# Humanoid reception robot

**Who it is for**
- Hotels, clinics, schools and showrooms that order from our catalogue. They want a figure that meets visitors at the door, talks, shows information and points the way.
- No technician on site: staff charge it, move it and change a fuse.

**What it must do**
- Drive to visitors indoors at 0.8 m/s or more.
- Turn its head 40° each way and nod 12° each way. Raise either arm 80° forward within 2.5 s. The arms carry nothing.
- See, hear and speak, with a touch screen of at least 9 inches centred 1,100 to 1,400 mm above the floor.
- Run 10 hours on a charge at an average 50 W, on a 24 V system.

**Limits**
- Height 1,400 to 1,750 mm; width no more than 700 mm, for 800 mm doorways.
- No more than 55 kg, so that two people can lift it.
- Dry indoor floors, 10 to 35 °C, door strips up to 4 mm, ramps up to 1:12.
- Charges at our existing dock: two spring contacts 70 mm apart, 90 mm above the floor, 29.2 V, 3 A.

**Safety**
- A visitor may pull a hanging forearm with 100 N in any horizontal direction. The robot must not tip or break.
- It stops within 0.8 m from full speed on the level, even if power fails, and never drives off a step.
- Anyone can stop it. It stays stopped until deliberately reset, yet staff can still push it aside.
- To be assessed to ISO 13482 and ISO 13850.

**Business**
- 100 a year.
- Works cost no more than €5,000; all tooling together no more than €40,000.
- We have a general machine, sheet-metal and plastics shop with a paint booth. Suppliers nearby cast, mould, forge, extrude, plate, print, wind springs and assemble electronics.

# The design

**What pulls it over**

The hard case is the visitor's hand. On a hanging arm the forearm's middle comes about 900 mm above the floor, so 100 N there tips with 90 N m. Parts and leads add up to about 51 kg, or 500 N. The 700 mm width limit and the sweep of a turning robot suggest a round base. I make it 568 mm across.

Two driven wheels on the centre line let it turn on the spot, with four swivel casters around them. The casters must swivel inside the skirt, so they sit 160 by 165 mm from the centre and trail 20 mm. With their wheels turned inward, the support line is only 145 mm out to front and rear: at most 500 × 0.145 = 73 N m. That fails. Larger casters would need still more swivel room.

So I add eight steel balls on a 532 mm circle, 3 mm above the floor. On a flat floor they touch only when the robot rocks. Their sides lie 266 × cos 22.5° = 246 mm out. Rocking up to 3° with the centre of mass near 510 mm high (an estimate) costs 27 mm, which leaves 500 × 0.219 = 110 N m. That is thin, so weight goes low: a 5 mm steel chassis plate 72 mm above the floor, with the battery on it.

**Keeping the driven wheels on the floor**

Six rigid wheels would leave the driven pair hanging over a hollow. Each 140 mm hub motor therefore rides on a trailing arm that drops 14 mm and rises 8. Its spring, about 4.35 N/mm squeezed 31 mm, gives 135 N. The levers make that 135 × 75/165 = 61 N at the tyre, and the wheel's own weight brings it to about 90 N.

A 1:12 ramp needs 500/12 = 42 N. The motors' rated 3 N m give 2 × 3/0.07 = 86 N, and at a friction of 0.6 the tyres hold 108 N. Spring brakes of 2 N m in the hubs give 57 N without power, which holds the ramp and stops 51 kg from 1 m/s in 0.45 m.

Full speed is allowed only over level floor that a downward camera under the screen has seen to be clear. Otherwise the limit is 0.2 m/s, and eight floor sensors outside the casters watch for edges.

**Two motors in one chest**

An arm of about 2 kg, held out with its middle no more than 250 mm from the shoulder, needs 2 × 9.81 × 0.25 = 4.9 N m. A 42 mm gearmotor of 7.5 N m at 22 rpm covers that, and the controller runs it at 45°/s.

Putting each motor on its shoulder axis is the obvious layout. But the bearing housings leave 208 mm between them, and two motor bodies take 236 mm. The gearbox would also carry the visitor's pull. So the motors lie side by side below, 44 mm between centres and 2 mm between cases, and each drives its shaft through a 1:1 toothed belt.

A sideways pull bends the shaft with 100 × 0.369 = 37 N m. On a 20 mm C45 shaft with a 10 mm bore that is about 50 MPa, and at most 65 MPa at the arm's key seat, or some 130 with its notch; C45 yields at 305 or more. The two 6004 bearings stand 36 mm apart and take about 1 kN each, against a static rating of 5 kN. In the arm, the 10 × 26 mm aluminium spine is weakest at the upper rib's two 4 mm holes: 24,400/300 = 81 MPa, against a yield of 240 for 6061-T6. A grip at the forearm's lower end, 505 mm below the shoulder, raises the shaft's and bearings' loads by 37% and the spine's stress to 127 MPa, still within those limits.

Pulled forward or back, a clutch slips at 8 N m, about 22 N at the forearm, so gears and visitors are spared. At the end of travel a 6 mm hardened pin takes 37/0.027 = 1.4 kN, 5 mm from its root. That bends it to about 320 MPa, where hardened steel bears over 1,000.

**A neck with a hole through it**

Four leads go up to the head. A servo directly under the neck would block their way, so it stands beside a hollow spindle with a 13 mm bore and turns it through 30 and 45 teeth. The gear centres are fixed by machining the housing's recess and the servo's window in one set-up. A second servo nods the head. The drives are rated at 1.5 N m for turning and 2 N m for nodding. A 1.4 kg head whose middle lies 50 mm off the nod axis needs only 0.7 N m.

**Frame and skin**

The skin could carry the load, but then every hatch would weaken it and every repair would disturb the joints. I use four 20 × 20 mm aluminium slot posts between a steel deck and a 6 mm aluminium shoulder plate. A forward pull, which swings the forearm up to about 1,140 mm, puts 100 × 906/120/2 = 378 N into a post. The sway and twist that also pry at the one M5 screw in each end have still to be worked out. Bent steel straps reach from the posts to the shells.

Injection moulds for shells this size would use up the €40,000 after a few of the many halves. Hand-laid laminate needs cheap moulds, but too many hours for €5,000. Vacuum-formed ABS needs one simple tool per shape. It asks for draft, open shapes and no undercuts, so the shells part at the middle, and those of body and arms lean in by 2°. Walls are 3 mm on the body and 2.5 mm on head and arms. Raised side covers lap the seams of legs and waist and hide the hip shells' own screws.

Small pieces that must follow the skin are printed in PA12 without tools. Plates and brackets are laser-cut, and bent where needed. Bearing parts are turned or milled.

**Bought parts and wiring**

Hub motors, casters, servos, battery, computer, 10.1-inch panel, cameras and sensors are bought. Two circuit boards are our own, because the stop circuit and the joint drives have to fit this machine.

The harness climbs the frame and plugs into the boards. Lamp leads pass through the hollow shoulder shafts and then a conduit loop to each forearm.

A stop button on the back alone would be out of sight from the front, so a second one sits in the belly, 865 mm above the floor. Its head ends 160 mm ahead of the centre; the floor camera's line of sight past the skirt's nose runs 177 mm ahead there. Either button opens two drive relays in series and sets the brakes, and only a separate reset button restores power to the drives. Another button lifts the brakes so that staff can push the robot, even when it is switched off. The controller keeps a tenth of the charge for this.

With that tenth kept back, a 20 Ah battery would run only 9.2 h at 50 W, so it has 25 Ah. It is 188 mm long and reaches forward past the deck, where the chassis plate is free.

**Building and opening it**

The chassis is built up first, then deck, posts, straps and shoulder plate. Shoulders and neck are built on the bench and dropped in. The battery follows, and the bare frame is tested before the shells go on. Arms and head come last.

Two rear hatches reach the boards and the fuses. The battery slides out forwards once the front skirt is off, and its strap screws are reached through holes in the deck and just ahead of it.

**Check against the brief**

- Speed: met, 1.0 m/s on clear level floor.
- Gestures: met. Head 45° each way, nod 15°, arms 90°; 80° takes 1.8 s.
- Screen: met, 10.1 inches centred at 1,250 mm. Sight, hearing and speech: fitted, to be tested in a noisy lobby.
- Running time: met. 640 Wh × 0.9/50 W = 11.5 h down to the reserve with a new battery; below 87% of its capacity it falls short of 10 h and must be replaced. The 24 V system is met.
- Height and width: met, 1,552 mm and about 590 mm over the arm loops; the wider base will make it 680 mm, still within 700.
- Mass: about 51 kg against 55, to be weighed. The wider base will take it past 55 unless weight is saved: its chassis plate alone, if still 5 mm thick, adds 4.1 kg and makes it 55.1.
- Temperature: to be tested. The electronics cool only through vents and metal.
- Door strips and ramps: to be tested. The drive holds a 1:12 slope, but at its foot, and on a 4 mm strip, the balls briefly carry the robot.
- Dock: met. The contact faces are 22 mm wide and cover the 70 mm spacing.
- Pull of 100 N: the shaft, bearings and spine worked out above hold it; the frame's screwed joints are to be worked out and tested. Tipping is missed on paper, and to be tested: the robot resists 110 N m sideways, and I expect only 99 to 102 diagonally, with the casters turned inward. A sideways pull tips with 90, but one that is partly or wholly forward swings the arm up and then tips with up to about 114. There the brakes should slip first and let it roll. A push at screen height has its limit near 110/1.25 = 88 N. The base must grow to 680 mm, with the balls on a 644 mm circle: 500 × (0.297 - 0.027) = 135 N m straight ahead or sideways, which clears the 114 and about 5 for the raised arm's own weight without ballast. The diagonal case and the wider skirt have yet to be worked out, and so has the weight to be saved higher up to stay within 55 kg; ramps and strips get harder.
- Stopping: 0.45 m for the brakes, about 0.66 m with delays; at 55 kg, 0.45 × 55/51 = 0.49 m and about 0.7 m. To be tested, as is edge detection.
- Stop, reset and pushing aside: provided, with one stop button in sight from the front and one from behind. The standards' assessment is still open.
- Cost and tooling: not costed; parts, labour and forming tools must be priced before release. Formed shells, tool-free printed and laser-cut parts and bought drives serve them.

The model that follows doesn't yet have the wider base. That holds up its release: without it people could be hurt.

design.py (build123d, millimetres) builds the pieces and their assembly, and ends with product, the parts list, where each made piece names the folder of its shop programs. Its other words: bodies: what moves as one, the first standing still; joins: how the copies of a body hold; joints: a tree, each at 0 in the pose drawn; stops: copies that meet at the end of a range; couples: gears, screws, belts and cables; rolls: how it runs on the floor; springs: their two ends; cables: drawn only; order: each copy with the way it comes from, and how far; show: about six seconds of the product at work; along: threaded on before the wire is fixed; yearly: how many are made in a year; spec: the ratings, loads, sizes and flows of such a product; drives: what moves each axis; tools: tool points with their payload. Part 1 of 4:

FILE: design.py
import functools
import math
from bisect import bisect
from itertools import accumulate

from build123d import *

# The robot faces -y; its own left is +x.

# ---- Skin: vacuum-formed ABS, parted at y = 0
WALL, THIN_WALL, DRAFT, SEAM, LAP_GAP = 3, 2.5, 2, 1, 0.15
RIM_Z, KNEE_Z, WAIST_Z, COLLAR_Z, BASE_R = 35, 550, 1090, 1357, 284
SHOULDER_X, SHOULDER_Z, ARM_GAP = 168, 1268, 2
ARM_X, UPPER_ARM, ACCESS_X = 217, 258, 250.5
ELBOW_BEND, ELBOW_GAP, SPIGOT = 10, 8, 20
ELBOW_INSERT = (4, 7)  # the hole for an M3 insert, which stops 1.5 short of the spine's slot
# Rows: height, half width, half depth, fullness (2 is an ellipse), x of the legs' crowns, x of the centre. The end rows lie beyond the trim lines.
SKIRT = [(5, BASE_R, BASE_R, 2, 0, 0), (100, BASE_R, BASE_R, 2, 0, 0), (128, 274, 281, 2, 0, 0), (155, 263, 272, 2, 0, 0), (185, 247, 255, 2, 0, 0),
         (220, 223, 231, 2.1, 0, 0), (255, 205, 207, 2.2, 0, 0), (295, 198, 179, 2.3, 0, 0), (335, 196, 152, 2.2, 40, 0), (375, 196, 139, 2.1, 86, 0),
         (440, 196, 133, 2.1, 92, 0), (495, 190, 129, 2.1, 90, 0), (534, 186, 127, 2.1, 88, 0), (KNEE_Z, 180, 123, 2.1, 86, 0), (580, 167, 114, 2.1, 80, 0)]
HIP = [(525, 173, 116, 2.1, 83, 0), (KNEE_Z, 176, 118, 2.1, 85, 0), (610, 180, 122, 2.1, 87, 0), (665, 180, 126, 2.1, 87, 0), (730, 180, 128, 2.1, 82, 0), (778, 173, 129, 2.3, 52, 0),
       (825, 165, 131, 2.4, 12, 0), (865, 166, 134, 2.4, 0, 0), (900, 157, 131, 2.4, 0, 0), (936, 133, 123, 2.5, 0, 0), (975, 114, 114, 2.7, 0, 0),
       (1005, 112, 109, 2.9, 0, 0), (1045, 112, 105, 3, 0, 0), (WAIST_Z, 114, 103, 3, 0, 0), (1115, 116, 103, 3, 0, 0)]
CHEST = [(1068, 110, 102, 3.2, 0, 0), (WAIST_Z, 120, 111, 3.2, 0, 0), (1125, 138, 124, 3.2, 0, 0), (1165, 160, 130, 3.1, 0, 0), (1195, 173, 130, 3, 0, 0), (1230, 184, 130, 2.8, 0, 0),
         (SHOULDER_Z, 193, 130, 2.6, 0, 0), (1305, 193, 123, 2.4, 0, 0), (1330, 188, 116, 2.2, 0, 0), (1345, 174, 110, 2, 0, 0), (1351, 142, 106, 2, 0, 0),
         (1354, 116, 104, 2, 0, 0), (1360, 105, 103, 2, 0, 0), (1380, 101, 101, 2, 0, 0)]
UPPER = [(-275, 24, 31, 2.2, 0, ARM_X), (-230, 24, 31, 2.2, 0, ARM_X), (-186, 27, 36, 2.2, 0, ARM_X), (-110, 32, 45, 2.2, 0, 216), (-80, 39, 54, 2.1, 0, 210), (-53, 61, 66, 2, 0, 190),
         (-25, 90, 76, 2, 0, 168), (0, 101, 80, 2, 0, 159), (22, 97, 77, 2, 0, 158), (47, 78, 65, 2, 0, 158), (69, 51, 42, 2, 0, 158), (78, 27, 22, 2, 0, 158), (81, 10, 9, 2, 0, 156)]
FORE = [(-243, 6, 7, 2, 0, 28), (-237, 14, 16, 2, 0, 27), (-221, 24, 27, 2.1, 0, 24), (-189, 38, 41, 2.2, 0, 19), (-144, 49, 51, 2.2, 0, 13),
        (-94, 50, 52, 2.2, 0, 9), (-54, 42, 46, 2.2, 0, 4), (-22, 31, 37, 2.2, 0, 0), (0, 25, 32, 2.2, 0, 0), (15, 23, 30, 2.2, 0, 0)]
VALLEY = 12
# Half outlines of the raised covers, seen square to each: across, height
SHIN_COVER = [(128, 124), (120, 172), (104, 235), (90, 290), (78, 370), (70, 440), (64, 488), (30, 506)]
THIGH_COVER = [(46, 674), (52, 730), (56, 780), (58, 818)]
WAIST_COVER = [(50, 834), (58, 880), (54, 930), (56, 980), (60, 1035), (54, 1086)]
BELLY_COVER = [(5, 722), (150, 826), (151, 852), (144, 886), (122, 930), (100, 975), (82, 1022), (61, 1076)]
CHEST_REST = [(84, 1063), (96, 1063), (100, WAIST_Z), (79, WAIST_Z)]
REST_HEEL_Y, REST_HEEL_LEAN = -70, 9  # its outer flank ends in a blunt edge on the hip
ANKLE_Z, ANKLE_R, ANKLE_HIGH, ANKLE_BUTTON = 245, 38, 25, (19, 3)
CREASE, CREASE_D, CREASE_DEEP = [(0, 386), (20, 393), (55, 411), (90, 430), (125, 448)], 6, 1  # the V across the shins: across, height
GRILLE_Z, GRILLE_RINGS, GRILLE_PITCH, GRILLE_HOLE = 270, 5, 12, 4.5
SONARS, SONAR_HOLE = [(104, 526), (161, 522)], 19
FRONT_STOP_Z, STOP_SPOT = 865, (31, 0.8, 0.2)  # in the belly; flats for its bezel and nut: across, depth in the cover, depth in the shell
SCREEN_Z, SCREEN_Y, SCREEN_TILT, PAD_SIZE, PAD_R = 1250, -139, 8, (264, 188), 18
PAD_ROOT, PAD_ROOT_Y, PAD_ROOT_Z = (274, 229), -30, 1233  # where the pad's sides end, inside the chest
BEZEL, BEZEL_R, BEZEL_WALL, WINDOW = (252, 178, 14.5), 12, 2, (219, 138)  # the window clears the 217 x 135.6 that is lit by 1 all round
PANEL, BEZEL_SCREWS, VESA, SCREEN_PORT = (230, 146, 12), (200, 162), 75, 20  # VESA 75, M4, about the panel's middle
# Under the pad: the floor camera's case, its distance from the pad's lip, its two lenses and how far apart, its screws
FLOOR_CAMERA, CHIN_ALONG, FLOOR_LENSES, FLOOR_CAMERA_SCREWS = (60, 15, 10), 12.5, (10, 16), 44
HEAD_Z, HEAD_R, HEAD_TOP, HEAD_FULL, HEAD_MOUTH = 1445, 127, 104, 2.3, 113
CROWN_TILT, CROWN_SIZE, CROWN_SHIFT = 35, (124, 184), 1
EYE_X, EYE_Z, EYE_SIZE, EYE_BRIDGE, LENS_SIZE, LENS_WALL = 49, -15, (33, 28), 11, (176, 66), 1.5
CAMERA_Z, CAMERA_HOLE = -54, 9
EAR_X, EAR_ROOT_X, EAR_R, EAR_ROOT_R, EAR_POSTS = 143, 108, 41, 52, 22
EAR_BLEND = (58, 114.5, 127)  # the flare into the head: radius and x of its lip, x at which it leaves the cone
SHOULDER_COVER, SHOULDER_BOSS = (46, 62, 4), (268, 14, 17)  # half depth, half height, height of the centre; tip, height, radius
LAMP_Z, LAMP_Y, LAMP_R, LAMP_HIGH = -142, 9, 23, 12
LAMP_FOOT = (24, 21)  # half depth, half height: the boss ends in a blunt edge on the forearm
FOREARM_PANEL = (30, 70, -102)  # half depth, half height, height of the centre
LOOP_D, LOOP_BORE, LOOP_Z = 12, 8, -30
LOOP_TOP, LOOP_WAY, LOOP_BOW = (259, 0, -32), (0.72, 0, -0.69), [(281, 6, -75), (289, 14, -135), (286, 24, -205), (271, 33, -258)]
# On the back
HATCHES = {"hip": ((126, 160), 880), "skirt": ((140, 76), 278)}  # opening and its height: to the boards on the tray; to the fuses and the battery's plug
HATCH_LAP, HATCH_R, VENT = 20, 16, (84, 8, 5, 20)
STOP_Z, STOP_HOLE, BUTTON_X, SWITCH_AT, SWITCH_HOLE, SOCKET_HOLE = 1304, 22.5, 48, (120, 275), 19, 12  # 22 mm panel device
SCAN_SLOT, SCAN_Z = (280, 20), 177
DOCK_Z, DOCK_X, DOCK_BLOCK = 90, 35, (116, 30, 10)
DOCK_FLATS, DOCK_POCKET = 22, (22.4, 3)  # a contact's hexagon head, and the pocket that keeps it from turning
BACK_SCREWS, CHEST_VENTS = (72, 18, 1254), (9, 2, 14, 1180)

# ---- Chassis
CHASSIS_R, CHASSIS_Z, CHASSIS_T, CHASSIS_EDGE = 270, 72, 5, 0.3
FLOOR_Z = CHASSIS_Z + CHASSIS_T
WHEEL_D, WHEEL_W, WHEEL_X, AXLE_D, BRAKE = 140, 45, 190, 16, (76, 12)  # 5.5-inch hub motor
AXLE_WASHER, AXLE_END, AXLE_OUTLET = (24, 13, 2.5), 31, 8  # ISO 7089 M12
WHEEL_SLOT = (118, 230, 156)
# Trailing arms: a wheel drops 14 and rises 8, and presses the floor with 90 N, so that the casters carry nearly two thirds of the weight
SWING_X, SWING_T, PIVOT, PIVOT_D, BUSH_D, SWING = 150, 20, (-165, 98), 10, 12, [-4.9, 2.8]
SWING_TOP, SWING_NOSE, SWING_SOLE = 12, -6, -13.5
SWING_OUTLINE = [(-13, SWING_SOLE), (96, SWING_SOLE), (146, -44), (182, -44), (182, SWING_NOSE), (146, SWING_NOSE), (100, SWING_TOP), (-13, SWING_TOP)]
CLEVIS, CLEVIS_CHEEKS, CLEVIS_GAP, CLEVIS_FLOOR, CLEVIS_FOOT, CLEVIS_SCREWS = (68, 30, 33), 40, 22.2, 4, 7.5, 54
SPRING_Y, SPRING_WIRE, SPRING_D, SPRING_COILS, SPRING_FREE, SPRING_FITTED, GUIDE_HOLE = -90, 2.5, 21, 14, 86, 55, 13
CASTER_AT, CASTER_HOLES, CASTER_D, CASTER_TRAIL = (160, 165), 38, 50, 20
# Anti-tip ball casters just inside the rim: they run clear of the floor, and land as soon as the robot starts to tilt
TIP_R, TIP_COUNT, TIP_GAP, TIP_FLATS, TIP_EAR = 266, 8, 3, 17, 9.5
BALL_D, BALL_CUP, BALL_STUD = 19, (28, 26), (8, 12)  # the cup: across, and from its seat to the ball's foot
TIP_POST = CHASSIS_Z - BALL_CUP[1] - TIP_GAP
LUG_ANGLES, LUG_R, LUG_W, LUG_JAW, LUG_PLAY = (30, 90, 150), (256, 275), 30, 7, 0.4
RIM_BLOCK, RIM_BLOCK_SCREWS, RIM_SCREW_Y = (242, 72, 15), (252, 24), 26
# Two cliff sensors outside each caster: at any heading, one of them meets an edge 45 or more before the caster does
CLIFF_AT, CLIFF_HOLES, CLIFF_PORT, CLIFF = [(137, 220), (205, 132)], 26, 12, (16, 14, 12)
BATTERY, BATTERY_Y, STRAP_X, STRAP_W, THIN_SHEET = (180, 188, 130), -19, 50, 25, 2
STRAP_SCREW_Y, ANGLE_SCREWS, KEY_HOLE = 111, (106, 25), 10  # the strap's screws from the battery's middle
BATTERY_PLAY, BATTERY_PAD, PAD_SQUEEZED = 1, (STRAP_W, 120, 6), 4
DRIVER, DRIVER_Y, DRIVER_HOLES = (150, 97, 31), 175, (140, 70)
AMP_AT, IMU_AT, MODULE_HOLES, GROUND_AT = (150, 112), (0, 103), 56, (108, 58)  # the floor ahead of the battery stays free, so that it slides out
SCANNER_Y, SCANNER_Z, SCANNER_HOLES, SCANNER_LEG_Y, SCANNER_FOOT = 205, SCAN_Z - 27, 50, 227, (24, 240)
DECK, DECK_Z, DECK_T, DECK_POSTS, DECK_POST_D, DECK_PORTS = (264, 220), 230, 4, (210, 190), 16, 106
GROMMET_HOLE = 28

# ---- Frame
POST, POST_CORE, POST_THREAD, POSTS = 20, 4.2, 16, (140, 120)  # 20 x 20 profile, slot 6
POST_SLOT = [(3.1, 10), (3.1, 8.2), (5.5, 8.2), (5.5, 6.6), (2.8, 3.9)]
FRAME_Z, PLATE_Z, PLATE_T, FRAME_SHEET = DECK_Z + DECK_T, 1222, 6, 2.5
FRAME_Y = POSTS[1] / 2 + POST / 2
# Shell straps: skin, height, distance between the two screws of an end
STRAPS = {"Shin": ("skirt", 405, 50), "Thigh": ("hip", 705, 32), "Waist": ("hip", 1028, 32)}
STRAP_Y, STRAP_KINK, STRAP_EAR = 26, 86, (13, 7)
STRAP_PIN, STRAP_PIN_OUT, STRAP_PIN_BELOW = (3, 16), 3, 7  # ISO 8752: a strap hangs on two, and its slot nuts stop on them
HIP_HANGER, HIP_PEG, HIP_PEGS, HIP_PEG_HOLE = (48, 16), (8, 12), 30, 8.4  # a hip shell hangs on its waist strap by two pegs
BRACE, BRACE_Z, TRAY, TRAY_Z = (140, 130), 560, (160, 250), 868
COMPUTER, COMPUTER_Z, COMPUTER_HOLES = (112, 100, 36), 798, (75, 75)  # VESA 75
BOARD_T, STANDOFF = 1.6, 8
POWER_BOARD, POWER_HOLES = (112, 170), (102, 160)
JOINT_BOARD, JOINT_HOLES, JOINT_Z = (110, 100), (100, 90), 925
# Plugs on the boards: x, y
POWER_PLUGS = {"battery": (-34, 72), "wheels": (44, 22), "joints": (18, 14), "charge": (-46, 52), "dock": (-46, 38), "switch": (-46, 24), "stop": (-46, 8), "front stop": (0, -60), "release": (-46, -10),
               "computer": (46, -4), "screen": (46, -18), "sound": (46, -52), "left brake": (46, -34), "right brake": (-46, -34), "link": (-46, -50),
               "cliff 1": (-33, -78), "cliff 2": (-2, 52), "cliff 3": (33, -78), "cliff 4": (-2, 40)}
JOINT_PLUGS = {"left motor": (30, 41), "right motor": (-30, 41), "turn": (-8, 42), "nod": (8, 42), "left angle": (-47, 24), "right angle": (47, 24), "left lamp": (-47, 8), "right lamp": (47, 8),
               "supply": (-42, -12), "link": (47, -14), "sonar 1": (-33, -41), "sonar 2": (-11, -41), "sonar 3": (11, -41), "sonar 4": (33, -41)}

# ---- Shoulders
TOP_Z = PLATE_Z + PLATE_T
PLATE_OUTLINE, PLATE_PORT_Y = [(86, 76), (110, 50), (158, 42)], 34
HOUSING_X, HOUSING, HOUSING_TOP, HOUSING_LIP, HOUSING_SCREWS = 104, (66, 72, 52), 32, (37, 4), (32, 50)
SHOULDER_BEARING, NECK_BEARING, NOD_BEARING = (20, 42, 12), (20, 32, 7), (5, 16, 5)  # 6004, 6804, 625
RETAINER_T, RETAINER_SCREWS, BRIDGE_SCREWS = 3, 48, (119, 139)
SEAT_D, SLIP_D, SHAFT_BORE = 20.01, 19.97, 10  # k5 under the bearings, f6 under the hubs
TIGHT = 0.02  # N7 holes for outer rings, S7 for dowels
SHAFT_X, CLUTCH_X, HUB_X, SPINE_T = 53, 58, 166, 10
SPINE_X = ARM_X - SPINE_T / 2
KEY, KEY_DEPTH, KEYS_X = (6, 6, 22), 3.5, (80, 190)  # DIN 6885 A
CLIP_D, CLIP_T, CLIP_ROOM = 19, 1.2, (31, 1.5)  # DIN 471, which spreads to 28.4
HUB_PCD, STOP_R, STOP_ANGLE, DOG_ANGLE, DOWEL = 40, 27, 76, 35, (6, 24)
DOWEL_OUT, SLEEVE = 8, (9, 8)
BELT_X, BELT_W, BELT_PITCH, PULLEY_TEETH, BELT_CENTRES = 83, 15, 5, 30, 100  # HTD 350-5M-15
PULLEY_R = PULLEY_TEETH * BELT_PITCH / math.pi / 2 - 0.57
MOTOR_X, MOTOR_Y, MOTOR_D, MOTOR_LONG, MOTOR_PCD, MOTOR_PILOT, MOTOR_SHEET = 65, 22, 42, 118, 35, 22, 4
MOTOR_SHAFT, MOTOR_KEY, MOTOR_KEY_DEPTH, MOTOR_KEY_X = (12, 37), (4, 4, 25), 2.5, 22.5  # DIN 6885 A
MOTOR_Z = SHOULDER_Z - math.sqrt(BELT_CENTRES ** 2 - MOTOR_Y ** 2)
HANGER, HANGER_Y, HANGER_SCREWS = (20, 60, 25), 13.5, 46
TENSION_SCREWS, TENSION_Z, TENSION = 26, 1208, 3  # two M6 between the belt's spans, in slots that let the motor go so far up and down
ENCODER_RING, ENCODER_HEAD, ENCODER_GAP, ENCODER_SCREWS = (82, 66, 6), (19.5, 24, 7), 0.5, (151, 16)
SADDLE_X, SADDLE_W, SADDLE_SCREWS, BACK_SHEET = 131.5, (64, 38), (143, 12), 3
SPINE_W, SPINE_LONG, RIB, UPPER_RIB_Z, FORE_RIB_Z, RIB_SCREWS = 26, 125, 14, -125, -105, 14
SHOULDER_RANGE = [-20, 90]

# ---- Neck and head
BRIDGE_Z, BRIDGE_T = SHOULDER_Z + HOUSING_TOP, 4
NECK_PCD, NECK_SPACER, NECK_SPAN, NECK_BORE, NECK_BUSH, SPINDLE_PCD = 40, 5.5, 14, 13, 15, 24
# The gears' centres are set by one milling of the bridge: a recess for the housing and a window for the servo's case. The pinion sits over the horn's rim.
NECK_PILOT, SERVO_WINDOW, SERVO_CORNER, HORN_D, HORN_PILOT, PILOT_PLAY = (48, 1.5), (41, 20.3), 2, 20, 2, 0.03
NECK_TOP = BRIDGE_Z + NECK_PILOT[1]
MODULE, WHEEL_TEETH, PINION_TEETH, GEAR_W, BACKLASH = 1, 45, 30, 7, 0.08
NECK_PIN, NECK_PIN_DEEP, GEAR_GAP, GEAR_GAP_R = (4, 24), 12, 56, (16.5, 29)  # the pin ends the turn at 50 degrees each way
GEAR_Z, PINION_Y = NECK_TOP + NECK_SPACER, MODULE * (WHEEL_TEETH + PINION_TEETH) / 2
SERVO, SERVO_AXIS, SERVO_HOLES, SERVO_LUGS, HORN_PCD = (40, 20, 38), 10, (48, 10), (16, 3), 14  # standard servo, 25-tooth spline
YOKE_Z, YOKE_X, YOKE_W, YOKE_T, YOKE_TOP = 1388, 88, 36, 3, 29
NOD_STOP, NOD_STOP_R, NOD_STOP_TUBE = 16.5, 24, (8, 5.1, 20)
CRADLE_X, CRADLE_TOP, CRADLE_W, CRADLE_Y, CRADLE_LEG, CRADLE_T = YOKE_X + SERVO_LUGS[0], 40, 56, 91, 20, 3
NOD_SPACER = SERVO_LUGS[0] + CRADLE_T
FACE_SCREWS, CUP_PCD = (44, 26), 24
# The microphones stand on rubber, and each hears through a duct of its own in the crown, to which a foam ring seals it
MIC_HOLES, MIC_STANDOFF, MIC_MOUNT, MIC_BOARD, MIC_PCD = 40, 45, (10, 10), (70, 1.2), 56
MIC_DUCT, MIC_SEAL, SEAL_SQUEEZED = (12, 3), 3, 2.2
MIC_Z = CRADLE_TOP + MIC_STANDOFF + MIC_MOUNT[1]
CAMERA_Y, CAMERA_HOLES = -99, 20
EYES, EYES_Y, EYES_BASE, EYES_FOOT = (124, 29, 26), -74, 95, (36, -58)  # the stereo camera, with a lens behind each goggle

# ---- Turned pieces: steps of (diameter, length) from z = 0, outside and inside
PIVOT_PIN = [(14, 3), (PIVOT_D - 0.04, CLEVIS_CHEEKS + 4)], []
PIN_GROOVE = (8, 3 + CLEVIS_CHEEKS + 0.2, 1.05)  # DIN 6799
SPRING_GUIDE = [(9, 37), (15, 51), (23, 5)], [(6.4, 93)]
COLLAR_X = HOUSING_X + HOUSING[2] - HOUSING_LIP[1]
SHOULDER_SHAFT = [(SLIP_D, HOUSING_X - SHAFT_X - 1), (SEAT_D, COLLAR_X - HOUSING_X + 1), (25, HUB_X - COLLAR_X), (SLIP_D, SPINE_X + SPINE_T - 1 - HUB_X)], [(SHAFT_BORE, SPINE_X + SPINE_T - 1 - SHAFT_X)]
SHAFT_GROOVE = (CLIP_D, CLUTCH_X - SHAFT_X - 1.3, 1.3)
HUB_LONG = SPINE_X - HUB_X
HUB_GROOVE = (CLIP_D, SPINE_X - CLIP_ROOM[1] - SHAFT_X, 1.3)
# The collars of the two long spacers centre them in their housings until the shaft is pressed through
SHOULDER_SPACER = [(25, 8), (41.2, COLLAR_X - HOUSING_X - 2 * SHOULDER_BEARING[2] - 16), (25, 8)], [(20.2, COLLAR_X - HOUSING_X - 2 * SHOULDER_BEARING[2])]
NECK_SLEEVE = [(23.5, 4), (31.2, NECK_SPAN - 8), (23.5, 4)], [(20.2, NECK_SPAN)]
ARM_HUB = [ENCODER_RING[1:], (70, 20 - ENCODER_RING[2]), (52, HUB_LONG - 20)], [(20, HUB_LONG - CLIP_ROOM[1]), CLIP_ROOM]
NECK_HOUSING = [(NECK_PILOT[0] - PILOT_PLAY, 32)], [(28, 4), (NECK_BEARING[1] - TIGHT, 28)]
SPINDLE_Z = BRIDGE_Z - 40  # its circlip lies below the housing, in the open
NECK_SPINDLE = [(SLIP_D, 10), (SEAT_D, 54), (30, YOKE_Z - SPINDLE_Z - 64)], [(NECK_BUSH, 9), (NECK_BORE, YOKE_Z - SPINDLE_Z - 15), (NECK_BUSH, 6)]
SPINDLE_GROOVE, SPINDLE_FLAT = (CLIP_D, 6.7, 1.3), (9, 55, 8)
NECK_RING = [(23.5, NECK_SPACER)], [(20.2, NECK_SPACER)]
NECK_WHEEL = [(MODULE * (WHEEL_TEETH + 2), GEAR_W), (32, 10)], [(20, GEAR_W + 10)]
PINION_W = GEAR_W + HORN_PILOT
NECK_PINION = [(MODULE * (PINION_TEETH + 2), PINION_W)], [(HORN_D, HORN_PILOT), (6.5, GEAR_W)]
NOD_CUP = [(32, 7)], [(NOD_BEARING[1] - TIGHT / 2, NOD_BEARING[2]), (12, 2)]
DOCK_CONTACT = [(5, 22), (25, 4)], []

# ---- Standard parts
PITCH = {2.5: 0.45, 3: 0.5, 4: 0.7, 5: 0.8, 6: 1, 8: 1.25}
CLEARANCE = {2.5: 2.9, 3: 3.4, 4: 4.5, 5: 5.5, 6: 6.6}
CLINCH = {3: (4.2, 1.4, 6.3, 1.5), 4: (5.4, 2.2, 7.9, 2)}  # self-clinching nuts: hole, shank, body, height
# size: head diameter, head height, key
HEADS = {"ISO4762": {2.5: (4.5, 2.5, 2), 3: (5.5, 3, 2.5), 4: (7, 4, 3), 5: (8.5, 5, 4), 6: (10, 6, 5)},
         "ISO7380": {3: (5.7, 1.65, 2), 4: (7.6, 2.2, 2.5), 5: (9.5, 2.75, 3)},
         "ISO10642": {3: (6.72, 1.86, 2), 4: (8.96, 2.48, 2.5), 5: (11.2, 3.1, 3)},
         "ISO4026": {4: (4, 0, 2), 5: (5, 0, 2.5), 6: (6, 0, 3)}, "TAPPING": {2.2: (4.2, 1.8, 1.5), 2.9: (5.5, 2.4, 2)}}
UP, DOWN, FRONT, BACK, LEFT, RIGHT = Vector(0, 0, 1), Vector(0, 0, -1), Vector(0, -1, 0), Vector(0, 1, 0), Vector(1, 0, 0), Vector(-1, 0, 0)
ABOVE, BELOW = (Align.CENTER, Align.CENTER, Align.MIN), (Align.CENTER, Align.CENTER, Align.MAX)


# ---------------------------------------------------------------- sculpted surfaces

def through(rows, count):
    """Rows at even steps, on curves that pass through the given ones and never overshoot them."""
    steps = [math.hypot(b[0] - a[0], max(abs(b[1] - a[1]), abs(b[2] - a[2]))) for a, b in zip(rows, rows[1:])]
    rates = [[(v - u) / h for u, v in zip(a, b)] for a, b, h in zip(rows, rows[1:], steps)]
    slopes = [rates[0], *([2 * p * q / (p + q) if p * q > 0 else 0 for p, q in zip(a, b)] for a, b in zip(rates, rates[1:])), rates[-1]]
    out = []
    for i in range(count):
        s, k = i * sum(steps) / (count - 1), 0
        while k < len(steps) - 1 and s > steps[k]:
            s, k = s - steps[k], k + 1
        t, h = s / steps[k], steps[k]
        out.append([(1 + 2 * t) * (1 - t) ** 2 * a + t * (1 - t) ** 2 * h * p + t * t * (3 - 2 * t) * b + t * t * (t - 1) * h * q
                    for a, b, p, q in zip(rows[k], rows[k + 1], slopes[k], slopes[k + 1])])
    return out


def ring(row, count):
    """Evenly spaced points round one row, from +x through +y; both halves lean in from the parting by the draft."""
    z, wide, deep, full, legs, centre = row
    valley = VALLEY * min(legs / VALLEY, 1)
    reach, fine = math.hypot(wide, valley) - legs, []
    for k in range(301):
        x = wide * math.cos((k / 300) ** 1.5 * math.pi / 2)
        y = deep * max(1 - abs((math.hypot(x, valley) - legs) / reach) ** full, 0) ** (1 / full)
        fine.append((x * (1 - math.tan(math.radians(DRAFT)) * y / wide), y))
    run, quarter = [0, *accumulate(math.dist(a, b) for a, b in zip(fine, fine[1:]))], [(wide, 0)]
    for k in range(1, count // 4):
        i = bisect(run, s := run[-1] * k / (count // 4)) - 1
        quarter.append(tuple(a + (b - a) * (s - run[i]) / (run[i + 1] - run[i]) for a, b in zip(fine[i], fine[i + 1])))
    half = [*quarter, (0, fine[-1][1]), *((-x, y) for x, y in quarter[:0:-1])]
    return [Vector(centre + way * x, way * y, z) for way in (1, -1) for x, y in half]


SKINS = {"skirt": (SKIRT, 38, 80), "hip": (HIP, 34, 80), "chest": (CHEST, 42, 48), "upper": (UPPER, 36, 32), "fore": (FORE, 30, 32)}
SECTORS = {"left": 0, "rear": 1, "front": 3}


@functools.cache
def net(skin, by=0):
    """The points of a skin, moved outward by so much; the first and the last row stay level."""
    rows, levels, count = SKINS[skin]
    if not by:
        return [ring(row, count) for row in through(rows, levels)]
    points, out = net(skin), []
    for i, row in enumerate(points):
        below, above = points[max(i - 1, 0)], points[min(i + 1, levels - 1)]
        normals = [(row[(j + 1) % count] - row[j - 1]).cross(above[j] - below[j]).normalized() for j in range(count)]
        if i in (0, levels - 1):
            rise = sum(n.Z for n in normals) / count
            rise = rise if abs(rise) > 0.7 else 0
            normals = [Vector(n.X, n.Y) * ((1 - n.Z * rise) / (1 - n.Z ** 2) if not rise else 1) + Vector(0, 0, rise) for n in normals]
        out.append([p + n * by for p, n in zip(row, normals)])
    return out


def sector(row, side):
    """The curve through a little more than half of a row."""
    count = len(row)
    middle = SECTORS[side] * count // 4
    columns = range(middle - count // 4 - 1, middle + count // 4 + 2)
    ways = [(row[(j + 1) % count] - row[(j - 1) % count]) / 2 for j in (columns[0], columns[-1])]
    return Edge.make_spline([row[j % count] for j in columns], ways, parameters=list(range(len(columns))), scale=False)


@functools.cache
def skin_body(skin, side, by=0):
    """One side of a skin as a solid."""
    curves = [sector(row, side) for row in net(skin, by)]
    return Solid.make_loft([Wire([c, Edge.make_line(c @ 1, c @ 0)]) for c in curves])


@functools.cache
def skin_layer(skin, side, outer, inner):
    """One side of a skin as a wall between two offsets."""
    pairs = [(sector(a, side), sector(b, side)) for a, b in zip(net(skin, outer), net(skin, inner))]
    return Solid.make_loft([Wire([a, Edge.make_line(a @ 1, b @ 1), b, Edge.make_line(b @ 0, a @ 0)]) for a, b in pairs])


def space(x=(-999, 999), y=(-999, 999), z=(-999, 1999)):
    """All that lies between these limits."""
    return Solid.make_box(x[1] - x[0], y[1] - y[0], z[1] - z[0], Plane((x[0], y[0], z[0])))


def half_space(side, **limits):
    return space(y=(-999, -SEAM / 2) if side == "front" else (SEAM / 2, 999), **limits)


@functools.cache
def head_body(by=0):
    """A ball below the nod axis, so that it turns in its collar, and a flatter dome above."""
    r, top = HEAD_R + by, HEAD_TOP + by
    turns = [math.radians(a) for a in (14, 28, 42, 56, 70, 81)]
    dome = [(r * math.cos(t) ** (2 / HEAD_FULL), top * math.sin(t) ** (2 / HEAD_FULL)) for t in turns]
    with BuildPart() as head:
        with BuildSketch(Plane.YZ):
            with BuildLine():
                CenterArc((0, 0), r, -90, 90)
                Spline((r, 0), *dome, (0, top), tangents=((0, 1), (-1, 0)))
                Line((0, top), (0, -r))
            make_face()
        revolve(axis=Axis.Z)
    return head.part.solid()


def screen_plane(out=0):
    """The face of the chest's pad: x across, y up, z toward the visitor."""
    return Plane((0, SCREEN_Y, SCREEN_Z), (1, 0, 0), Vector(0, -1, 0).rotate(Axis.X, -SCREEN_TILT)).offset(out)


@functools.cache
def pad_body(by=0):
    """The flat pad that carries the screen, with its drafted sides and sloping chin."""
    wide, high = (size + 2 * by for size in PAD_SIZE)
    with BuildPart() as pad:
        with BuildSketch(screen_plane(by)):
            RectangleRounded(wide, high, PAD_R + by)
        with BuildSketch(Plane.XZ.offset(-PAD_ROOT_Y)) as root:
            with Locations((0, PAD_ROOT_Z)):
                Rectangle(*(size + 2 * by for size in PAD_ROOT))
            fillet(root.vertices().group_by(Axis.Y)[0], 60 + by)
            fillet(root.vertices().group_by(Axis.Y)[-1], PAD_R + 5 + by)
        loft(ruled=True)
        fillet(pad.faces().sort_by(Axis.Y)[0].edges(), 6 + by)
    return pad.part.solid()


def chin_plane(by=0):
    """The pad's underside, from its lip: z looks at the floor ahead, y runs to the lip."""
    lip = screen_plane(by).from_local_coords((0, -PAD_SIZE[1] / 2 - by))
    root = Vector(0, PAD_ROOT_Y, PAD_ROOT_Z - PAD_ROOT[1] / 2 - by)
    return Plane(lip, LEFT, LEFT.cross(lip - root))


def cover_outline(half, plane, straight=0, corner=6):
    """The outline of a raised cover: so many straight runs from below, a curve, and a level or bevelled top."""
    with BuildSketch(plane) as outline:
        with BuildLine():
            flank = half[straight:-1] if half[-1][1] - half[-2][1] < half[-2][0] - half[-1][0] else half[straight:]
            Polyline((0, half[0][1]), *half[:straight + 1])
            Spline(*flank)
            Polyline(*half[straight + len(flank) - 1:], (0, half[-1][1]))
            mirror(about=Plane.YZ)
        make_face()
        fillet([v for v in outline.vertices() if abs(v.X) > 1], corner)
    return outline.sketch


@functools.cache
def fine_rows(skin):
    return through(SKINS[skin][0], 400)


def on_skin(skin, start, way, by=0):
    """Where a ray from inside leaves a skin: a place with z along the outward normal and x level."""
    rows = fine_rows(skin)
    heights = [row[0] for row in rows]

    def outside(p):
        k = min(max(bisect(heights, p.Z), 1), len(rows) - 1)
        share = (p.Z - heights[k - 1]) / (heights[k] - heights[k - 1])
        z, wide, deep, full, legs, centre = (a + (b - a) * share for a, b in zip(rows[k - 1], rows[k]))
        valley = min(legs, VALLEY)
        x = (p.X - centre) / (1 - math.tan(math.radians(DRAFT)) * abs(p.Y) / wide)
        return abs((math.hypot(x, valley) - legs) / (math.hypot(wide, valley) - legs)) ** full + abs(p.Y / deep) ** full - 1

    near, far = Vector(start), Vector(start) + Vector(way) * 400
    for _ in range(22):
        middle = (near + far) / 2
        near, far = (near, middle) if outside(middle) > 0 else (middle, far)
    normal = Vector(*(outside(near + step) - outside(near - step) for step in (LEFT, BACK, UP))).normalized()
    return facing(near + normal * by, normal)


def on_head(way, by=0):
    """The same on the head, for a ray from its centre."""
    x, y, z = Vector(way).normalized()
    top, full = (HEAD_TOP, HEAD_FULL) if z > 0 else (HEAD_R, 2)
    r = math.hypot(x, y)
    point = Vector(x, y, z) / ((r / HEAD_R) ** full + abs(z / top) ** full) ** (1 / full)
    across, up = (r / HEAD_R) ** (full - 1) / HEAD_R, math.copysign(abs(z / top) ** (full - 1), z) / top
    normal = Vector(x / r * across, y / r * across, up).normalized()
    return facing(point + normal * by, normal)


# ---------------------------------------------------------------- places and features that many pieces share

def facing(origin, way, across=None):
    """A place whose z points that way."""
    way = Vector(way).normalized()
    return Plane(origin, across or (UP.cross(way) if abs(way.Z) < 0.999 else LEFT), way).location


def way_of(place):
    return Plane(place).z_dir


def corners(wide, deep, z=0, centre=(0, 0)):
    return [Pos(centre[0] + i * wide / 2, centre[1] + j * deep / 2, z) for i in (-1, 1) for j in (-1, 1)]


def circle_of(pcd, count, z=0, start=45):
    return [Rot(0, 0, start + k * 360 / count) * Pos(pcd / 2, 0, z) for k in range(count)]


def pair(apart, x=0, y=0, z=0):
    return [Pos(x + way * apart / 2, y, z) for way in (-1, 1)]


def lifted(places, by):
    return [place * Pos(0, 0, by) for place in places]


def turned_over(places):
    return [place * Rot(180, 0, 0) for place in places]


def drill(places, d, depth):
    """Holes down each place's z, from a little above it."""
    with Locations(*(place * Pos(0, 0, 2) for place in places)):
        Cylinder(d / 2, depth + 2, align=BELOW, mode=Mode.SUBTRACT)


def tap_blind(places, size, depth):
    """A thread of that depth, and the tap drill's hole three pitches beyond it."""
    drill(places, size, depth)
    drill(places, round(size - PITCH[size], 1), depth + 3 * PITCH[size])


def countersink(places, size, depth):
    """A clearance hole with its 90 degree seat for a flush head."""
    head, shank = HEADS["ISO10642"][size][0] / 2 + 0.1, CLEARANCE[size] / 2
    section = Wire.make_polygon([(0, 0, 1.5), (0, head + 1.5, 1.5), (0, shank, shank - head), (0, shank, -depth), (0, 0, -depth)])
    for place in places:
        add((place * Solid.revolve(Face(section), 360, Axis.Z)).transform_geometry(Matrix()), mode=Mode.SUBTRACT)


def folded(points, thick, plane):
    """The section of a strip that is bent along this middle line, with an inner radius of one thickness."""
    points = [Vector(p) for p in points]
    lefts = [UP.cross(b - a).normalized() for a, b in zip(points, points[1:])]
    mitres = [(a + b) / (1 + a.dot(b)) * thick / 2 for a, b in zip([lefts[0], *lefts], [*lefts, lefts[-1]])]
    with BuildSketch(plane) as section:
        with BuildLine():
            Polyline(*(p + m for p, m in zip(points, mitres)), *(p - m for p, m in zip(points[::-1], mitres[::-1])), close=True)
        make_face()
        for point, mitre, before, after in zip(points[1:], mitres[1:], lefts, lefts[1:]):
            inward = math.copysign(1, before.cross(after).Z)
            for way, radius in ((inward, thick), (-inward, 2 * thick)):
                fillet(section.vertices().sort_by_distance(point + mitre * way)[0], radius)
    return section.sketch


def stepped(steps, inside=False, edge=0.5):
    """The (radius, z) line of turned steps, with a lead-in chamfer on each corner that stands out."""
    points, z, way = [], 0, -1 if inside else 1
    for k, (d, long) in enumerate(steps):
        for end, other in ((0, k - 1), (1, k + 1)):
            stands = not 0 <= other < len(steps) or way * (d - steps[other][0]) > 3 * edge
            corner = [(d / 2 - way * edge, z + end * long), (d / 2, z + end * long + (edge if end == 0 else -edge))] if stands else [(d / 2, z + end * long)]
            points += corner[::-1] if end else corner
        z += long
    return points


def lathe_section(shape, *grooves, edge=0.5):
    outside, inside = shape
    long = sum(step[1] for step in outside)
    with BuildSketch(Plane.XZ) as section:
        with BuildLine():
            Polyline(*stepped(outside, edge=edge), *(stepped(inside, True, edge)[::-1] or [(0, long), (0, 0)]), close=True)
        make_face()
        for d, start, wide in grooves:
            with Locations((d / 2, start)):
                Rectangle(5, wide, align=Align.MIN, mode=Mode.SUBTRACT)
    return section.sketch


def gear_outline(teeth):
    """Involute teeth of 20 degrees, the first on +x."""
    pitch = MODULE * teeth / 2
    base, root, tip = pitch * math.cos(math.radians(20)), pitch - 1.25 * MODULE, pitch + MODULE
    involute = lambda r: math.tan(a := math.acos(min(base / r, 1))) - a
    half = lambda r: (math.pi * MODULE / 2 - BACKLASH) / 2 / pitch + involute(pitch) - involute(r)
    low = max(base, root + 0.35 * MODULE)
    with BuildSketch() as outline:
        with BuildLine():
            for k in range(teeth):
                spot = lambda r, angle: (r * math.cos(angle + 2 * math.pi * k / teeth), r * math.sin(angle + 2 * math.pi * k / teeth))
                for way in (-1, 1):
                    ThreePointArc(*(spot(r, way * half(r)) for r in (low, pitch, tip)))
                ThreePointArc(spot(tip, -half(tip)), spot(tip, 0), spot(tip, half(tip)))
                ThreePointArc(spot(low, half(low)), spot(root, math.pi / teeth), spot(low, 2 * math.pi / teeth - half(low)))
        make_face()
    return outline.sketch


# ---------------------------------------------------------------- where things sit on the skin

HALF_TURN = Rot(0, 0, 180)
SIDES = {"left": Pos(), "right": HALF_TURN}  # what is drawn for +x serves the other side turned half round


def backward(side):
    """The robot's rear, in the frame of that side."""
    return BACK if side == "left" else FRONT


@functools.cache
def strap_screws(level):
    """The two screws at the +x end of a front strap, on the shell's face, square to the strap's end."""
    skin, z, apart = STRAPS[level]
    normal = way_of(on_skin(skin, (100, -STRAP_Y, z), LEFT))
    return [facing(on_skin(skin, (100, -STRAP_Y, z + k * apart / 2), LEFT).position, (normal.X, normal.Y, 0)) for k in (-1, 1)]


def flipped(place, x=1, y=1):
    """The mirror image of a place."""
    p, way = place.position, way_of(place)
    return facing((x * p.X, y * p.Y, p.Z), (x * way.X, y * way.Y, way.Z))


def shell_screws(level, side):
    return [image for place in strap_screws(level) for image in both_sides(place, side)]


def hip_screws(side):
    """A hip shell's own four screws; each lies between two of a side cover's, under that cover."""
    places = [facing(on_skin("hip", (100, -STRAP_Y, STRAPS[level][1]), LEFT).position, way_of(strap_screws(level)[0])) for level in ("Thigh", "Waist")]
    return [image for place in places for image in both_sides(place, side)]


def cover_screws(level):
    return [flipped(place, 1, y) * Pos(0, 0, LAP_GAP + WALL) for place in strap_screws(level) for y in (1, -1)]


GRILLE = on_skin("skirt", (0, 0, GRILLE_Z), FRONT)
SPEAKER = GRILLE * Pos(0, 0, -24)
SPEAKER_PCD = 142
SONAR_PLACES = [on_skin("skirt", (way * x, 0, z), FRONT) for way, (x, z) in zip((1, 1, -1, -1), SONARS[::-1] + SONARS)]
SWITCH, SOCKET = (on_skin("skirt", (way * SWITCH_AT[0], 0, SWITCH_AT[1]), BACK) for way in (1, -1))
DOCKS = [on_skin("skirt", (way * DOCK_X, 0, DOCK_Z), BACK) for way in (-1, 1)]
STOP, RESET, RELEASE = (on_skin("chest", (x, 0, STOP_Z), BACK) for x in (0, -BUTTON_X, BUTTON_X))
FRONT_STOP = on_skin("hip", (0, 0, FRONT_STOP_Z), FRONT)
CHIN = chin_plane(-WALL).location * Pos(0, -CHIN_ALONG)  # the floor camera's face, on the inside of the wall
CHIN_WALL = -chin_plane().to_local_coords(CHIN.position).Z
CHIN_SCREWS = [CHIN * p for p in pair(FLOOR_CAMERA_SCREWS, z=CHIN_WALL)]
HATCH_SCREWS = {skin: [on_skin(skin, (p.position.X, 0, p.position.Y), BACK) for p in corners(wide + HATCH_LAP - 6, high + HATCH_LAP - 6, centre=(0, z))]
                for skin, ((wide, high), z) in HATCHES.items()}
RIM_SCREW = on_skin("skirt", (100, -RIM_SCREW_Y, FLOOR_Z + RIM_BLOCK[2] / 2), LEFT)
SADDLE_SCREW = on_skin("chest", (SADDLE_SCREWS[0], -SADDLE_SCREWS[1], STOP_Z), UP)
SADDLE_SCREW = facing(SADDLE_SCREW.position, (way_of(SADDLE_SCREW).X, 0, way_of(SADDLE_SCREW).Z))
BACK_PLACES = [facing(on_skin("chest", (p.position.X, 0, p.position.Y), BACK).position, BACK) for p in corners(*BACK_SCREWS[:2], centre=(0, BACK_SCREWS[2]))]
MIC_PLACES = circle_of(MIC_PCD, 4)
RIB_X = SPINE_T / 2 + RIB / 2


def both_sides(place, side):
    """A place on the front shell's +x side and its mirror image, or the same two on the rear shell."""
    return [flipped(place, x, 1 if side == "front" else -1) for x in (1, -1)]


def crease_line():
    """The middle line of the round groove across the shins, which runs out at both ends."""
    depths = [CREASE_DEEP] * (len(CREASE) - 1) + [-0.5]
    half = [on_skin("skirt", (x, 0, z), FRONT, CREASE_D / 2 - deep).position for (x, z), deep in zip(CREASE, depths)]
    return Edge.make_spline([Vector(-p.X, p.Y, p.Z) for p in half[:0:-1]] + half)


def grille_holes():
    """Five rings round a middle hole, each drilled square to the skirt."""
    spots = [Pos(), *(p for k in range(1, GRILLE_RINGS + 1) for p in circle_of(2 * k * GRILLE_PITCH, 6 * k, start=90))]
    return [on_skin("skirt", (GRILLE * p * Pos(0, 0, -40)).position, way_of(GRILLE)) for p in spots]


def elbow_place(side):
    """The top of the forearm, in the frame of that side's shoulder."""
    return Pos(ARM_X, 0, -UPPER_ARM) * Rot(-ELBOW_BEND * backward(side).Y, 0, 0) * Pos(0, 0, -ELBOW_GAP)


def arm_screws(skin, side):
    """Where a rear half is screwed: to its rib, and to the elbow's spigot."""
    spots = [(ARM_X + RIB_X, 0, UPPER_RIB_Z), (ARM_X, 0, SPIGOT / 2 - UPPER_ARM)] if skin == "upper" else [(RIB_X, 0, FORE_RIB_Z), (0, 0, -SPIGOT / 2)]
    return [on_skin(skin, spot, backward(side)) for spot in spots]


def lamp_place(side):
    return on_skin("fore", (0, LAMP_Y * backward(side).Y, LAMP_Z), LEFT)


def loop_foot(side):
    return on_skin("fore", (0, 0, LOOP_Z), LEFT + backward(side))


def loop_path(side):
    """The conduit's middle line, from the shoulder cover to the forearm, in the frame of that side's shoulder."""
    foot, way = elbow_place(side) * loop_foot(side), Vector(LOOP_WAY).normalized()
    top, entry = Vector(LOOP_TOP) + way * 8, foot.position + way_of(foot) * 4
    bow = Edge.make_spline([top, *(Vector(x, y * backward(side).Y, z) for x, y, z in LOOP_BOW), entry], [way, -way_of(foot)])
    return Wire([Edge.make_line(top - way * 20, top), bow, Edge.make_line(entry, entry - way_of(foot) * 12)])


# ---------------------------------------------------------------- formed shells and covers

def make_skirt_front():
    crease = crease_line()
    with BuildPart() as shell:
        add(skin_layer("skirt", "front", 0, -WALL))
        add(half_space("front", z=(RIM_Z, KNEE_Z)), mode=Mode.INTERSECT)
        with BuildSketch(Plane(crease @ 0, z_dir=crease % 0)) as groove:
            Circle(CREASE_D / 2)
        sweep(groove.sketch, crease, mode=Mode.SUBTRACT)
        drill(grille_holes(), GRILLE_HOLE, 2 * WALL)
        drill(SONAR_PLACES, SONAR_HOLE, 2 * WALL)
        drill(shell_screws("Shin", "front"), CLEARANCE[4], 2 * WALL)
        countersink(both_sides(RIM_SCREW, "front"), 4, 2 * WALL)
    return shell.part


def scan_slot():
    with BuildSketch(Plane.XZ) as slot:
        with Locations((0, SCAN_Z)):
            SlotOverall(*SCAN_SLOT)
    return slot.sketch


def make_skirt_rear():
    with BuildPart() as shell:
        add(skin_layer("skirt", "rear", 0, -WALL))
        add(half_space("rear", z=(RIM_Z, KNEE_Z)), mode=Mode.INTERSECT)
        for window in (hatch_outline("skirt"), scan_slot()):
            extrude(window, BASE_R, dir=BACK, mode=Mode.SUBTRACT)
        drill(HATCH_SCREWS["skirt"], 6, 2 * WALL)  # M4 rivet nuts
        drill([SWITCH], SWITCH_HOLE, 2 * WALL)
        drill([SOCKET], SOCKET_HOLE, 2 * WALL)
        drill(DOCKS, CLEARANCE[5], 2 * WALL)
        drill(shell_screws("Shin", "rear"), CLEARANCE[4], 2 * WALL)
        countersink(both_sides(RIM_SCREW, "rear"), 4, 2 * WALL)
    return shell.part


def make_hip_front():
    with BuildPart() as shell:
        add(skin_layer("hip", "front", 0, -WALL))
        add(half_space("front", z=(KNEE_Z + SEAM, WAIST_Z)), mode=Mode.INTERSECT)
        drill(shell_screws("Thigh", "front") + shell_screws("Waist", "front"), CLEARANCE[4], 2 * WALL)
        countersink(hip_screws("front"), 4, 2 * WALL)
        drill([FRONT_STOP], STOP_HOLE, 2 * WALL)
        drill(turned_over([FRONT_STOP * Pos(0, 0, -WALL)]), STOP_SPOT[0], STOP_SPOT[2])
    return shell.part


def hatch_outline(skin, lap=0):
    (wide, high), z = HATCHES[skin]
    with BuildSketch(Plane.XZ) as outline:
        with Locations((0, z)):
            RectangleRounded(wide + 2 * lap, high + 2 * lap, HATCH_R)
    return outline.sketch


def hatch_vents():
    with BuildSketch(Plane.XZ) as vents:
        with Locations((0, HATCHES["hip"][1])), GridLocations(0, VENT[3], 1, VENT[2]):
            SlotOverall(*VENT[:2])
    return vents.sketch


def make_hip_rear():
    with BuildPart() as shell:
        add(skin_layer("hip", "rear", 0, -WALL))
        add(half_space("rear", z=(KNEE_Z + SEAM, WAIST_Z)), mode=Mode.INTERSECT)
        extrude(hatch_outline("hip"), BASE_R, dir=BACK, mode=Mode.SUBTRACT)
        drill(shell_screws("Thigh", "rear") + shell_screws("Waist", "rear"), CLEARANCE[4], 2 * WALL)
        countersink(hip_screws("rear"), 4, 2 * WALL)
        drill(HATCH_SCREWS["hip"], 6, 2 * WALL)  # M4 rivet nuts
    return shell.part


def hatch(skin, vents=None):
    with BuildPart() as lid:
        add(skin_layer(skin, "rear", LAP_GAP + WALL, LAP_GAP))
        extrude(hatch_outline(skin, HATCH_LAP), BASE_R, dir=BACK, mode=Mode.INTERSECT)
        if vents:
            extrude(vents, BASE_R, dir=BACK, mode=Mode.SUBTRACT)
        countersink([place * Pos(0, 0, LAP_GAP + WALL) for place in HATCH_SCREWS[skin]], 4, 2 * WALL)
    return lid.part


def make_hatch():
    return hatch("hip", hatch_vents())


def make_fuse_hatch():
    return hatch("skirt")


def side_cover(level, half):
    """Laps the seam between a front and a rear shell; its four flush screws, go through both into their straps."""
    with BuildPart() as cover:
        add(skin_layer(STRAPS[level][0], "left", LAP_GAP + WALL, LAP_GAP))
        extrude(cover_outline(half, Plane.YZ), 2 * BASE_R, dir=LEFT, mode=Mode.INTERSECT)
        countersink(cover_screws(level), 4, 2 * WALL)
    return cover.part


def make_shin_cover():
    return side_cover("Shin", SHIN_COVER)


def make_thigh_cover():
    return side_cover("Thigh", THIGH_COVER)


def make_waist_cover():
    return side_cover("Waist", WAIST_COVER)


def belly_outline():
    return cover_outline(BELLY_COVER, Plane.XZ, straight=1, corner=4)


def make_belly_cover():
    with BuildPart() as cover:
        add(skin_layer("hip", "front", LAP_GAP + WALL, LAP_GAP))
        extrude(belly_outline(), BASE_R, dir=FRONT, mode=Mode.INTERSECT)
        drill([FRONT_STOP * Pos(0, 0, LAP_GAP + WALL)], STOP_HOLE, 2 * WALL)
        drill([FRONT_STOP * Pos(0, 0, LAP_GAP + WALL)], STOP_SPOT[0], STOP_SPOT[1])
    return cover.part


CHEST_LIMITS = dict(x=(-SHOULDER_X, SHOULDER_X), z=(WAIST_Z + SEAM, COLLAR_Z))
VESA_PLACES = corners(VESA, VESA)


def make_chest_front():
    with BuildPart() as shell:
        add(skin_layer("chest", "front", 0, -WALL))
        add(half_space("front", **CHEST_LIMITS), mode=Mode.INTERSECT)
        add(pad_body(-WALL), mode=Mode.SUBTRACT)
        add(pad_body() - pad_body(-WALL) - skin_body("chest", "front", -WALL + 0.1))
        pad = screen_plane().location
        drill([pad * p for p in VESA_PLACES], CLEARANCE[4], 2 * WALL)
        drill([pad * p for p in corners(*BEZEL_SCREWS)], CLEARANCE[3], WALL + 0.5)
        drill([pad], SCREEN_PORT, 2 * WALL)
        drill([CHIN * p for p in pair(FLOOR_LENSES[1], z=CHIN_WALL)], FLOOR_LENSES[0] + 0.5, 2 * WALL)
        countersink(CHIN_SCREWS, 3, 2 * WALL)
        countersink(both_sides(SADDLE_SCREW, "front"), 3, 2 * WALL)
    return shell.part

def make_chest_rear():
    columns, rows, pitch, z = CHEST_VENTS
    with BuildPart() as shell:
        add(skin_layer("chest", "rear", 0, -WALL))
        add(half_space("rear", **CHEST_LIMITS), mode=Mode.INTERSECT)
        drill([STOP], STOP_HOLE, 2 * WALL)
        drill([RESET, RELEASE], SWITCH_HOLE, 2 * WALL)
        drill(BACK_PLACES, CLEARANCE[4], 2 * WALL)
        countersink(both_sides(SADDLE_SCREW, "rear"), 3, 2 * WALL)
        drill([on_skin("chest", (p.position.X, 0, z + p.position.Y), BACK) for p in GridLocations(pitch, pitch, columns, rows).local_locations], 6.5, 2 * WALL)
    return shell.part


def arm_side(side, half):
    """Which side of the skin a half is cut from: the right arm stands turned half round."""
    return half if side == "left" else {"front": "rear", "rear": "front"}[half]


def arm_half(skin, side, half):
    cut = arm_side(side, half)
    limits = dict(x=(SHOULDER_X + ARM_GAP, ACCESS_X), z=(-UPPER_ARM, 999)) if skin == "upper" else dict(z=(-999, 0))
    with BuildPart() as shell:
        add(skin_body(skin, cut))
        add(half_space(cut, **limits), mode=Mode.INTERSECT)
        add(skin_body(skin, cut, -THIN_WALL), mode=Mode.SUBTRACT)
        if half == "rear":
            countersink(arm_screws(skin, side), 3, 2 * THIN_WALL)
            if skin == "fore":
                drill([loop_foot(side)], LOOP_D + 0.2, 2 * THIN_WALL)
                drill([lamp_place(side)], 9, 2 * THIN_WALL)
    return shell.part


def make_left_upper_arm_front():
    return arm_half("upper", "left", "front")


def make_left_upper_arm_rear():
    return arm_half("upper", "left", "rear")


def make_right_upper_arm_front():
    return arm_half("upper", "right", "front")


def make_right_upper_arm_rear():
    return arm_half("upper", "right", "rear")


def make_left_forearm_front():
    return arm_half("fore", "left", "front")


def make_left_forearm_rear():
    return arm_half("fore", "left", "rear")


def make_right_forearm_front():
    return arm_half("fore", "right", "front")


def make_right_forearm_rear():
    return arm_half("fore", "right", "rear")


def face_windows():
    with BuildSketch(Plane.XZ) as windows:
        with Locations((-EYE_X, EYE_Z), (EYE_X, EYE_Z)):
            Ellipse(*EYE_SIZE)
        with Locations((0, EYE_Z)):
            Rectangle(2 * EYE_X, EYE_BRIDGE)
        fillet([v for v in windows.vertices() if abs(v.X) < EYE_X / 2], 10)
        with Locations((0, CAMERA_Z)):
            Circle(CAMERA_HOLE / 2)
    return windows.sketch


def head_half(side):
    with BuildPart() as shell:
        add(head_body())
        add(head_body(-THIN_WALL), mode=Mode.SUBTRACT)
        add(half_space(side, z=(-HEAD_MOUTH, 999)), mode=Mode.INTERSECT)
        drill([p for p in lifted(MIC_PLACES, HEAD_TOP) if (p.position.Y < 0) == (side == "front")], MIC_DUCT[0] + 0.5, 3 * THIN_WALL)  # for the crown's ducts
        drill([facing((way.X * HEAD_R, EAR_POSTS * (-1 if side == "front" else 1), 0), way) for way in (LEFT, RIGHT)], 11, 10)  # for the ears' posts
        if side == "front":
            extrude(face_windows(), 2 * HEAD_R, dir=FRONT, mode=Mode.SUBTRACT)
        else:
            countersink([on_head(BACK) * Rot(0, 0, 45)], 3, 2 * THIN_WALL)
    return shell.part


def make_head_front():
    return head_half("front")


def make_head_rear():
    return head_half("rear")


def make_goggle_lens():
    wide, high = LENS_SIZE
    with BuildPart() as lens:
        add(head_body(-THIN_WALL - LAP_GAP))
        add(head_body(-THIN_WALL - LAP_GAP - LENS_WALL), mode=Mode.SUBTRACT)
        add(space((-wide / 2, wide / 2), (-999, 0), (EYE_Z - high / 2, EYE_Z + high / 2)), mode=Mode.INTERSECT)
    return lens.part


# ---------------------------------------------------------------- printed caps and carriers

def crown_half(side):
    """Parts where the head parts, so that the head opens."""
    mouth = MIC_Z + MIC_BOARD[1] + SEAL_SQUEEZED
    with BuildPart() as crown:
        add(head_body(LAP_GAP + THIN_WALL))
        add(head_body(LAP_GAP), mode=Mode.SUBTRACT)
        with BuildSketch(Plane.XY.rotated((CROWN_TILT, 0, 0))):
            with Locations((0, -CROWN_SHIFT)):
                SlotOverall(CROWN_SIZE[1], CROWN_SIZE[0], rotation=90)
        extrude(amount=2 * HEAD_R, mode=Mode.INTERSECT)
        with Locations(*lifted(MIC_PLACES, mouth)):  # the microphones' ducts
            Cylinder(MIC_DUCT[0] / 2, HEAD_TOP - mouth, align=ABOVE)
        drill(turned_over(lifted(MIC_PLACES, mouth)), MIC_DUCT[1], 4 * THIN_WALL)
        add(half_space(side), mode=Mode.INTERSECT)
    return crown.part


def make_crown_front():
    return crown_half("front")


def make_crown_rear():
    return crown_half("rear")


def dome_section(root, top, root_r, top_r, edge):
    """Half the section of a round cap that stands along z."""
    with BuildSketch(Plane.XZ) as section:
        Polygon((0, root), (root_r, root), (top_r, top), (0, top), align=None)
        fillet(section.vertices().sort_by_distance((top_r, top))[0], edge)
    return section.sketch


EAR = facing((0, 0, 0), LEFT)


def make_ear_cap():
    seat, posts = CRADLE_X + CRADLE_T, [Pos(way * EAR_POSTS, 0) for way in (-1, 1)]
    lip_r, lip, start = EAR_BLEND
    flank = Vector(EAR_ROOT_R - EAR_R, EAR_ROOT_X - EAR_X)
    knee = Vector(EAR_R, EAR_X) + flank * (EAR_X - start) / (EAR_X - EAR_ROOT_X)
    with BuildPart() as ear:
        with BuildSketch(Plane.XZ) as section:
            with BuildLine():
                Polyline((lip_r, lip), (lip_r, EAR_ROOT_X), (0, EAR_ROOT_X), (0, EAR_X), (EAR_R, EAR_X), knee)
                TangentArc(knee, (lip_r, lip), tangent=flank)
            make_face()
            fillet(section.vertices().sort_by_distance((EAR_R, EAR_X))[0], 8)
        revolve(axis=Axis.Z)
        revolve(dome_section(EAR_ROOT_X, EAR_X - 2, EAR_ROOT_R - 2.6, EAR_R - 1.6, 6), Axis.Z, mode=Mode.SUBTRACT)
        add(EAR.inverse() * head_body(LAP_GAP), mode=Mode.SUBTRACT)
        with Locations(*(p * Pos(0, 0, seat) for p in posts)):
            Cylinder(5, EAR_X - seat - 1, align=ABOVE)
        drill([p * Pos(0, 0, EAR_X) for p in posts], 6.6, EAR_X - seat - 3)
        drill([p * Pos(0, 0, seat + 3) for p in posts], CLEARANCE[3], 4)
    return ear.part


ANKLE = on_skin("skirt", (0, 0, ANKLE_Z), LEFT)


def make_ankle_cap():
    """A low dome that stands square on the skirt's flare, with a raised button in its middle."""
    radius, proud = ANKLE_BUTTON
    with BuildPart() as cap:
        revolve(dome_section(-8, ANKLE_HIGH, ANKLE_R + 5, ANKLE_R - 6, 14), Axis.Z)
        revolve(dome_section(ANKLE_HIGH - 1, ANKLE_HIGH + proud, radius + 1, radius, 2), Axis.Z)
        revolve(dome_section(-8, ANKLE_HIGH - 2.5, ANKLE_R + 2.4, ANKLE_R - 7.8, 11.5), Axis.Z, mode=Mode.SUBTRACT)
        add(ANKLE.inverse() * skin_body("skirt", "left", 2 * LAP_GAP + WALL), mode=Mode.SUBTRACT)
    return cap.part


def make_shoulder_cover():
    deep, high, centre = SHOULDER_COVER
    tip, z, radius = SHOULDER_BOSS
    boss, seat = facing((0, 0, z), LEFT), SPINE_X + SPINE_T
    with BuildPart() as cover:
        add(skin_body("upper", "left", LAP_GAP + THIN_WALL))
        with BuildSketch(Plane.YZ.offset(200)):
            with Locations((0, centre)):
                Ellipse(deep, high)
        extrude(amount=100, mode=Mode.INTERSECT)
        revolve(boss * dome_section(245, tip, radius + 4, radius - 3, 7), Axis((0, 0, z), LEFT))
        add(skin_body("upper", "left", LAP_GAP), mode=Mode.SUBTRACT)
        with Locations(boss * Pos(0, 0, seat)):
            Cylinder(4.7, tip - seat - 2, align=ABOVE)
        drill([boss * Pos(0, 0, tip)], 6.4, tip - seat - 3)
        drill([boss * Pos(0, 0, seat + 3)], CLEARANCE[3], 4)
        drill([facing(LOOP_TOP, LOOP_WAY) * Pos(0, 0, 10)], LOOP_D + 0.3, 26)
    return cover.part


def lamp_mound():
    """The boss round the lamp, trimmed at its foot."""
    with BuildPart() as mound:
        with BuildSketch(Plane.XZ):
            with BuildLine():
                Spline((6, LAMP_HIGH), (13, 7), (LAMP_R, -2), (LAMP_R + 6, -12))
                Polyline((LAMP_R + 6, -12), (0, -12), (0, LAMP_HIGH), (6, LAMP_HIGH))
            make_face()
        revolve(axis=Axis.Z)
        with BuildSketch():
            Ellipse(*LAMP_FOOT)
        extrude(amount=2 * LAMP_HIGH, both=True, mode=Mode.INTERSECT)
    return mound.part
